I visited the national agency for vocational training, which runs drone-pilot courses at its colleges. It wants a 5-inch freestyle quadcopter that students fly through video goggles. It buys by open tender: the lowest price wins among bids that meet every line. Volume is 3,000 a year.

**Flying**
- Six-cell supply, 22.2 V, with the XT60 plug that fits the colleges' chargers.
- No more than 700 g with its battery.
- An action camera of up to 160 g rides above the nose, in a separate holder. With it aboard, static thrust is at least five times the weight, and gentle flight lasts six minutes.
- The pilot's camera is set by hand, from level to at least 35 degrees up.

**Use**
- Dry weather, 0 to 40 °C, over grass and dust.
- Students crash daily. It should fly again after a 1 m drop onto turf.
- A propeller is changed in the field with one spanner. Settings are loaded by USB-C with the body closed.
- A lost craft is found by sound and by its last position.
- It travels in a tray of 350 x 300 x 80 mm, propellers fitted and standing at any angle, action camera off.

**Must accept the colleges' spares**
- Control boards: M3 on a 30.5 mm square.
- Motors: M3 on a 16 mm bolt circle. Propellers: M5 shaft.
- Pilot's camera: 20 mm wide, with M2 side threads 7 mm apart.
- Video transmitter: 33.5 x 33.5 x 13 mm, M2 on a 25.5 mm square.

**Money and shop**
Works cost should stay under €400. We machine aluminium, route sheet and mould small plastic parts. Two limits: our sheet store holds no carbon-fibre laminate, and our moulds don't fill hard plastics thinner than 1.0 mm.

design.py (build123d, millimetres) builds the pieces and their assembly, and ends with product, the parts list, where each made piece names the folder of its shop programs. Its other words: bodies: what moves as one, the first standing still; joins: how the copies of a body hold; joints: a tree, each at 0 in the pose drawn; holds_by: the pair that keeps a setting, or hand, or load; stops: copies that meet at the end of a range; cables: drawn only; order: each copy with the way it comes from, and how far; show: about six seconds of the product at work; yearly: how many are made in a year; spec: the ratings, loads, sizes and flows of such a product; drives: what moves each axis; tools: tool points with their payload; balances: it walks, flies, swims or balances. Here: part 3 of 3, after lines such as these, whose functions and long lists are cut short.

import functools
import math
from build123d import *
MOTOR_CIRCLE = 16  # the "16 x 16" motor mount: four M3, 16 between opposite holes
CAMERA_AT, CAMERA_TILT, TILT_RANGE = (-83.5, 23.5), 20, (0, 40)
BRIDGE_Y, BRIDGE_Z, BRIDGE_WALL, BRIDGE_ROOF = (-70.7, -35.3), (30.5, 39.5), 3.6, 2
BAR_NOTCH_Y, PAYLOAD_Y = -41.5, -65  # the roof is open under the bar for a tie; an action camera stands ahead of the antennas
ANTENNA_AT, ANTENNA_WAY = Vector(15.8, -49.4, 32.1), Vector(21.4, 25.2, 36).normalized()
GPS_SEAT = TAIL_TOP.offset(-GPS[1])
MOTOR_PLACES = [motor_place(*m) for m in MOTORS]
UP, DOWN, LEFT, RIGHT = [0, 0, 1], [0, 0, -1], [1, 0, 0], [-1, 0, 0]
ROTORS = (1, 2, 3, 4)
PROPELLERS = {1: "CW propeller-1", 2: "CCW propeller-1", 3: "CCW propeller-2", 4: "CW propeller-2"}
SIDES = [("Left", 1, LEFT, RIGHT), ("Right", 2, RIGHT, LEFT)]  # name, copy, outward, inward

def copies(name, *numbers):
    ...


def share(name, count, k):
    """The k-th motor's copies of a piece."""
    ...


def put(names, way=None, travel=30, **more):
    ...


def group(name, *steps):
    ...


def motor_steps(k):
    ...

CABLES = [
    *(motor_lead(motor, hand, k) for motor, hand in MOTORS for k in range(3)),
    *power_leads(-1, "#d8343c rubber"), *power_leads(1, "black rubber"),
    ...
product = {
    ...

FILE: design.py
    "joints": [
        *({"name": f"rotor {k}", "type": "hinge", "on": "frame", "moves": f"rotor {k}", "at": [*place.position], "axis": UP} for k, place in zip(ROTORS, MOTOR_PLACES)),
        {"name": "camera tilt", "type": "hinge", "on": "frame", "moves": "camera", "at": [0, *CAMERA_AT], "axis": RIGHT, "range": [tilt - CAMERA_TILT for tilt in TILT_RANGE], "holds_by": ["Left damper-1", "Camera-1"]},
    ],
    "stops": [{"joint": "camera tilt", "at": tilt - CAMERA_TILT, "between": ["Camera screw-3", "Left damper-1"]} for tilt in TILT_RANGE],
    # 1800 rpm/V is 5.3 mN m/A: 20 A lasting, 35 A peak, at which a propeller gives about 12 N at 27,000 rpm standing; the speed controller allows no more in fast flight
    "drives": [{"joint": f"rotor {k}", "by": [f"Stator-{k}", f"Bell-{k}"], "rated": 0.1, "peak": 0.185, "speed": 162000, "brake": False} for k in ROTORS],
    "tools": [{"on": "Bridge-1", "at": [0, PAYLOAD_Y, BRIDGE_Z[1]], "payload_kg": 0.16}],
    "balances": True,
    "cables": CABLES,
    "order": [
        *(step for k in ROTORS for step in motor_steps(k)),
        *(group(f"middle plate {n}", put(f"Middle plate-{n}"), put(share("Press nut", 2, n + 2), UP)) for n in (1, 2)),
        *(group(f"{name} beam", put(f"{name} beam-1"), put(f"Light board-{n}", out)) for name, n, out, _ in SIDES),
        group("speed controller", put("Speed controller-1"), put(copies("Grommet", 1, 2, 3, 4), UP)),
        group("flight controller", put("Flight controller-1"), put(copies("Grommet", 5, 6, 7, 8), DOWN)),
        *(group(f"{name} cheek", put(f"{name} cheek-1"), put(f"{name} damper-1", inward), put(f"Mount pin-{n}", inward), put(f"Cage screw-{n}", out)) for name, n, out, inward in SIDES),
        group("bridge", put("Bridge-1"), put("Cross bar-1", UP), put("Bar screw-1", LEFT), put("Bar screw-2", RIGHT), put(copies("Accessory screw", 1, 2), UP)),
        group("cage", put("@Left cheek"), put(["Camera-1", "Camera lens-1"], RIGHT), put("@Right cheek", RIGHT),
              *(step for name, n, out, _ in SIDES for step in (put(f"{name} antenna holder-1", out), put(f"Cage screw-{n + 2}", out), put(copies("Camera screw", n, n + 2), out)))),
        group("bumper", put("Bumper-1"), put(copies("Bumper sleeve", 1, 2, 3, 4), DOWN)),
        group("top plate", put("Top plate-1"), put("Finder-1", DOWN)),
        group("skid", put("Tail skid-1"), put("Receiver-1", UP)),
        # the socket comes with its 12 AWG pair soldered on
        group("tail", put("Tail-1"), put("Battery socket-1", UP), put("GPS module-1", [*GPS_SEAT.z_dir]), put("@skid", DOWN), put(copies("Skid screw", 1, 2), DOWN)),
        # a pin and a loose screw hold each beam, and the arms slide in under the beams, which keep them from tipping
        put("Bottom plate-1"), put(copies("Press nut", 1, 2, 3, 4), UP), put(copies("Stack screw", 1, 2, 3, 4), DOWN),
        put("@Left beam", UP), put("@Right beam", UP), put(copies("Short standoff", 1, 2), UP), put(copies("Beam screw", 1, 2), DOWN),
        *(put([f"Front arm-{n}", f"Rear arm-{n}"], out, 40) for _, n, out, _ in SIDES),
        put(copies("Arm key", 1, 2), UP), put("@middle plate 1", UP), put("@middle plate 2", UP), put(copies("Arm screw", *range(1, 9)), DOWN),
        *(step for k in ROTORS for step in (put(f"@motor {k}", UP), put(f"@guard {k}", DOWN), put(share("Motor screw", 4, k), DOWN))),
        put("Video transmitter-1", UP), put("Thermal pad-1", DOWN), put("Heat sink-1", DOWN), put(copies("Heat sink screw", 1, 2, 3, 4), DOWN),
        # the speed controller goes in with its harness plugged, and the motor leads are soldered to it
        put("@speed controller", UP), put(copies("Wire cover", *ROTORS), UP),
        put("Left side panel-1", LEFT, 20), put("Right side panel-1", RIGHT, 20), put(copies("Long standoff", 1, 2), UP), put(copies("Frame screw", 1, 2), DOWN),
        put([*copies("Board spacer", 1, 2), *copies("Socket post", 1, 2)], UP), put(copies("Spacer screw", 1, 2, 3, 4), DOWN),
        # the tail's leads and the capacitor are soldered while the pads lie open; then the boards go in above them, and are plugged
        put("@tail", UP), put(copies("Socket screw", 1, 2), UP), put("Capacitor-1", UP),
        put("@flight controller", UP), put(copies("Stack nut", 1, 2, 3, 4), UP), put("Service board-1", UP), put(copies("Board screw", 1, 2), UP),
        put("@cage", UP, 50), put("@bumper", DOWN), put(copies("Bumper screw", 1, 2, 3, 4), DOWN), put(["Left shoulder-1", "Right shoulder-1"], UP),
        put("@top plate", UP), put([*copies("Frame screw", 3, 4, 5, 6), *copies("Short screw", 1, 2)], UP), put("Battery pad-1", UP),
        # the antennas are plugged from above, between the cheeks, and the bridge closes the cage
        *(put(f"Antenna-{n}", [out[0] * ANTENNA_WAY.X, ANTENNA_WAY.Y, ANTENNA_WAY.Z]) for _, n, out, _ in SIDES),
        put("@bridge", UP), *(put([f"Bridge screw-{n}", f"Holder screw-{n}"], out) for _, n, out, _ in SIDES),
        put(list(PROPELLERS.values()), UP), put(copies("Propeller nut", *ROTORS), UP),
        put("Battery-1", UP, 50), put("Strap-1", in_place="threaded"), put(["Strap end-1", "Strap tongue-1", "Strap loop-1"], [1, 0, 1]),  # all four are one strap
        put("Balance plug-1", UP), put("Battery plug-1", UP),
    ],
    "show": [
        {"move": {"camera tilt": -20}, "seconds": 0.7}, {"move": {"camera tilt": 20}, "seconds": 1}, {"move": {"camera tilt": 5}, "seconds": 0.5},
        {"move": {"rotor 1": -360, "rotor 2": 360, "rotor 3": 360, "rotor 4": -360}, "seconds": 1.2, "steady": True},
        {"move": {"rotor 1": -1800, "rotor 2": 1800, "rotor 3": 1800, "rotor 4": -1800}, "seconds": 1.6, "steady": True},
        {"move": {"rotor 1": -3240, "rotor 2": 2520, "rotor 3": 3240, "rotor 4": -2520}, "seconds": 1.2, "steady": True},
    ],
    "spec": {
        "grams": 630,  # an estimate: 440 without the pack, and 190 of pack
        "volts": 22.2,
        "mates": [["Bottom plate-1", "holes 30.5"], *([copy, f"PCD {MOTOR_CIRCLE}"] for copy in ("Front arm-1", "Rear arm-1", "Motor base-1"))],
    },
}
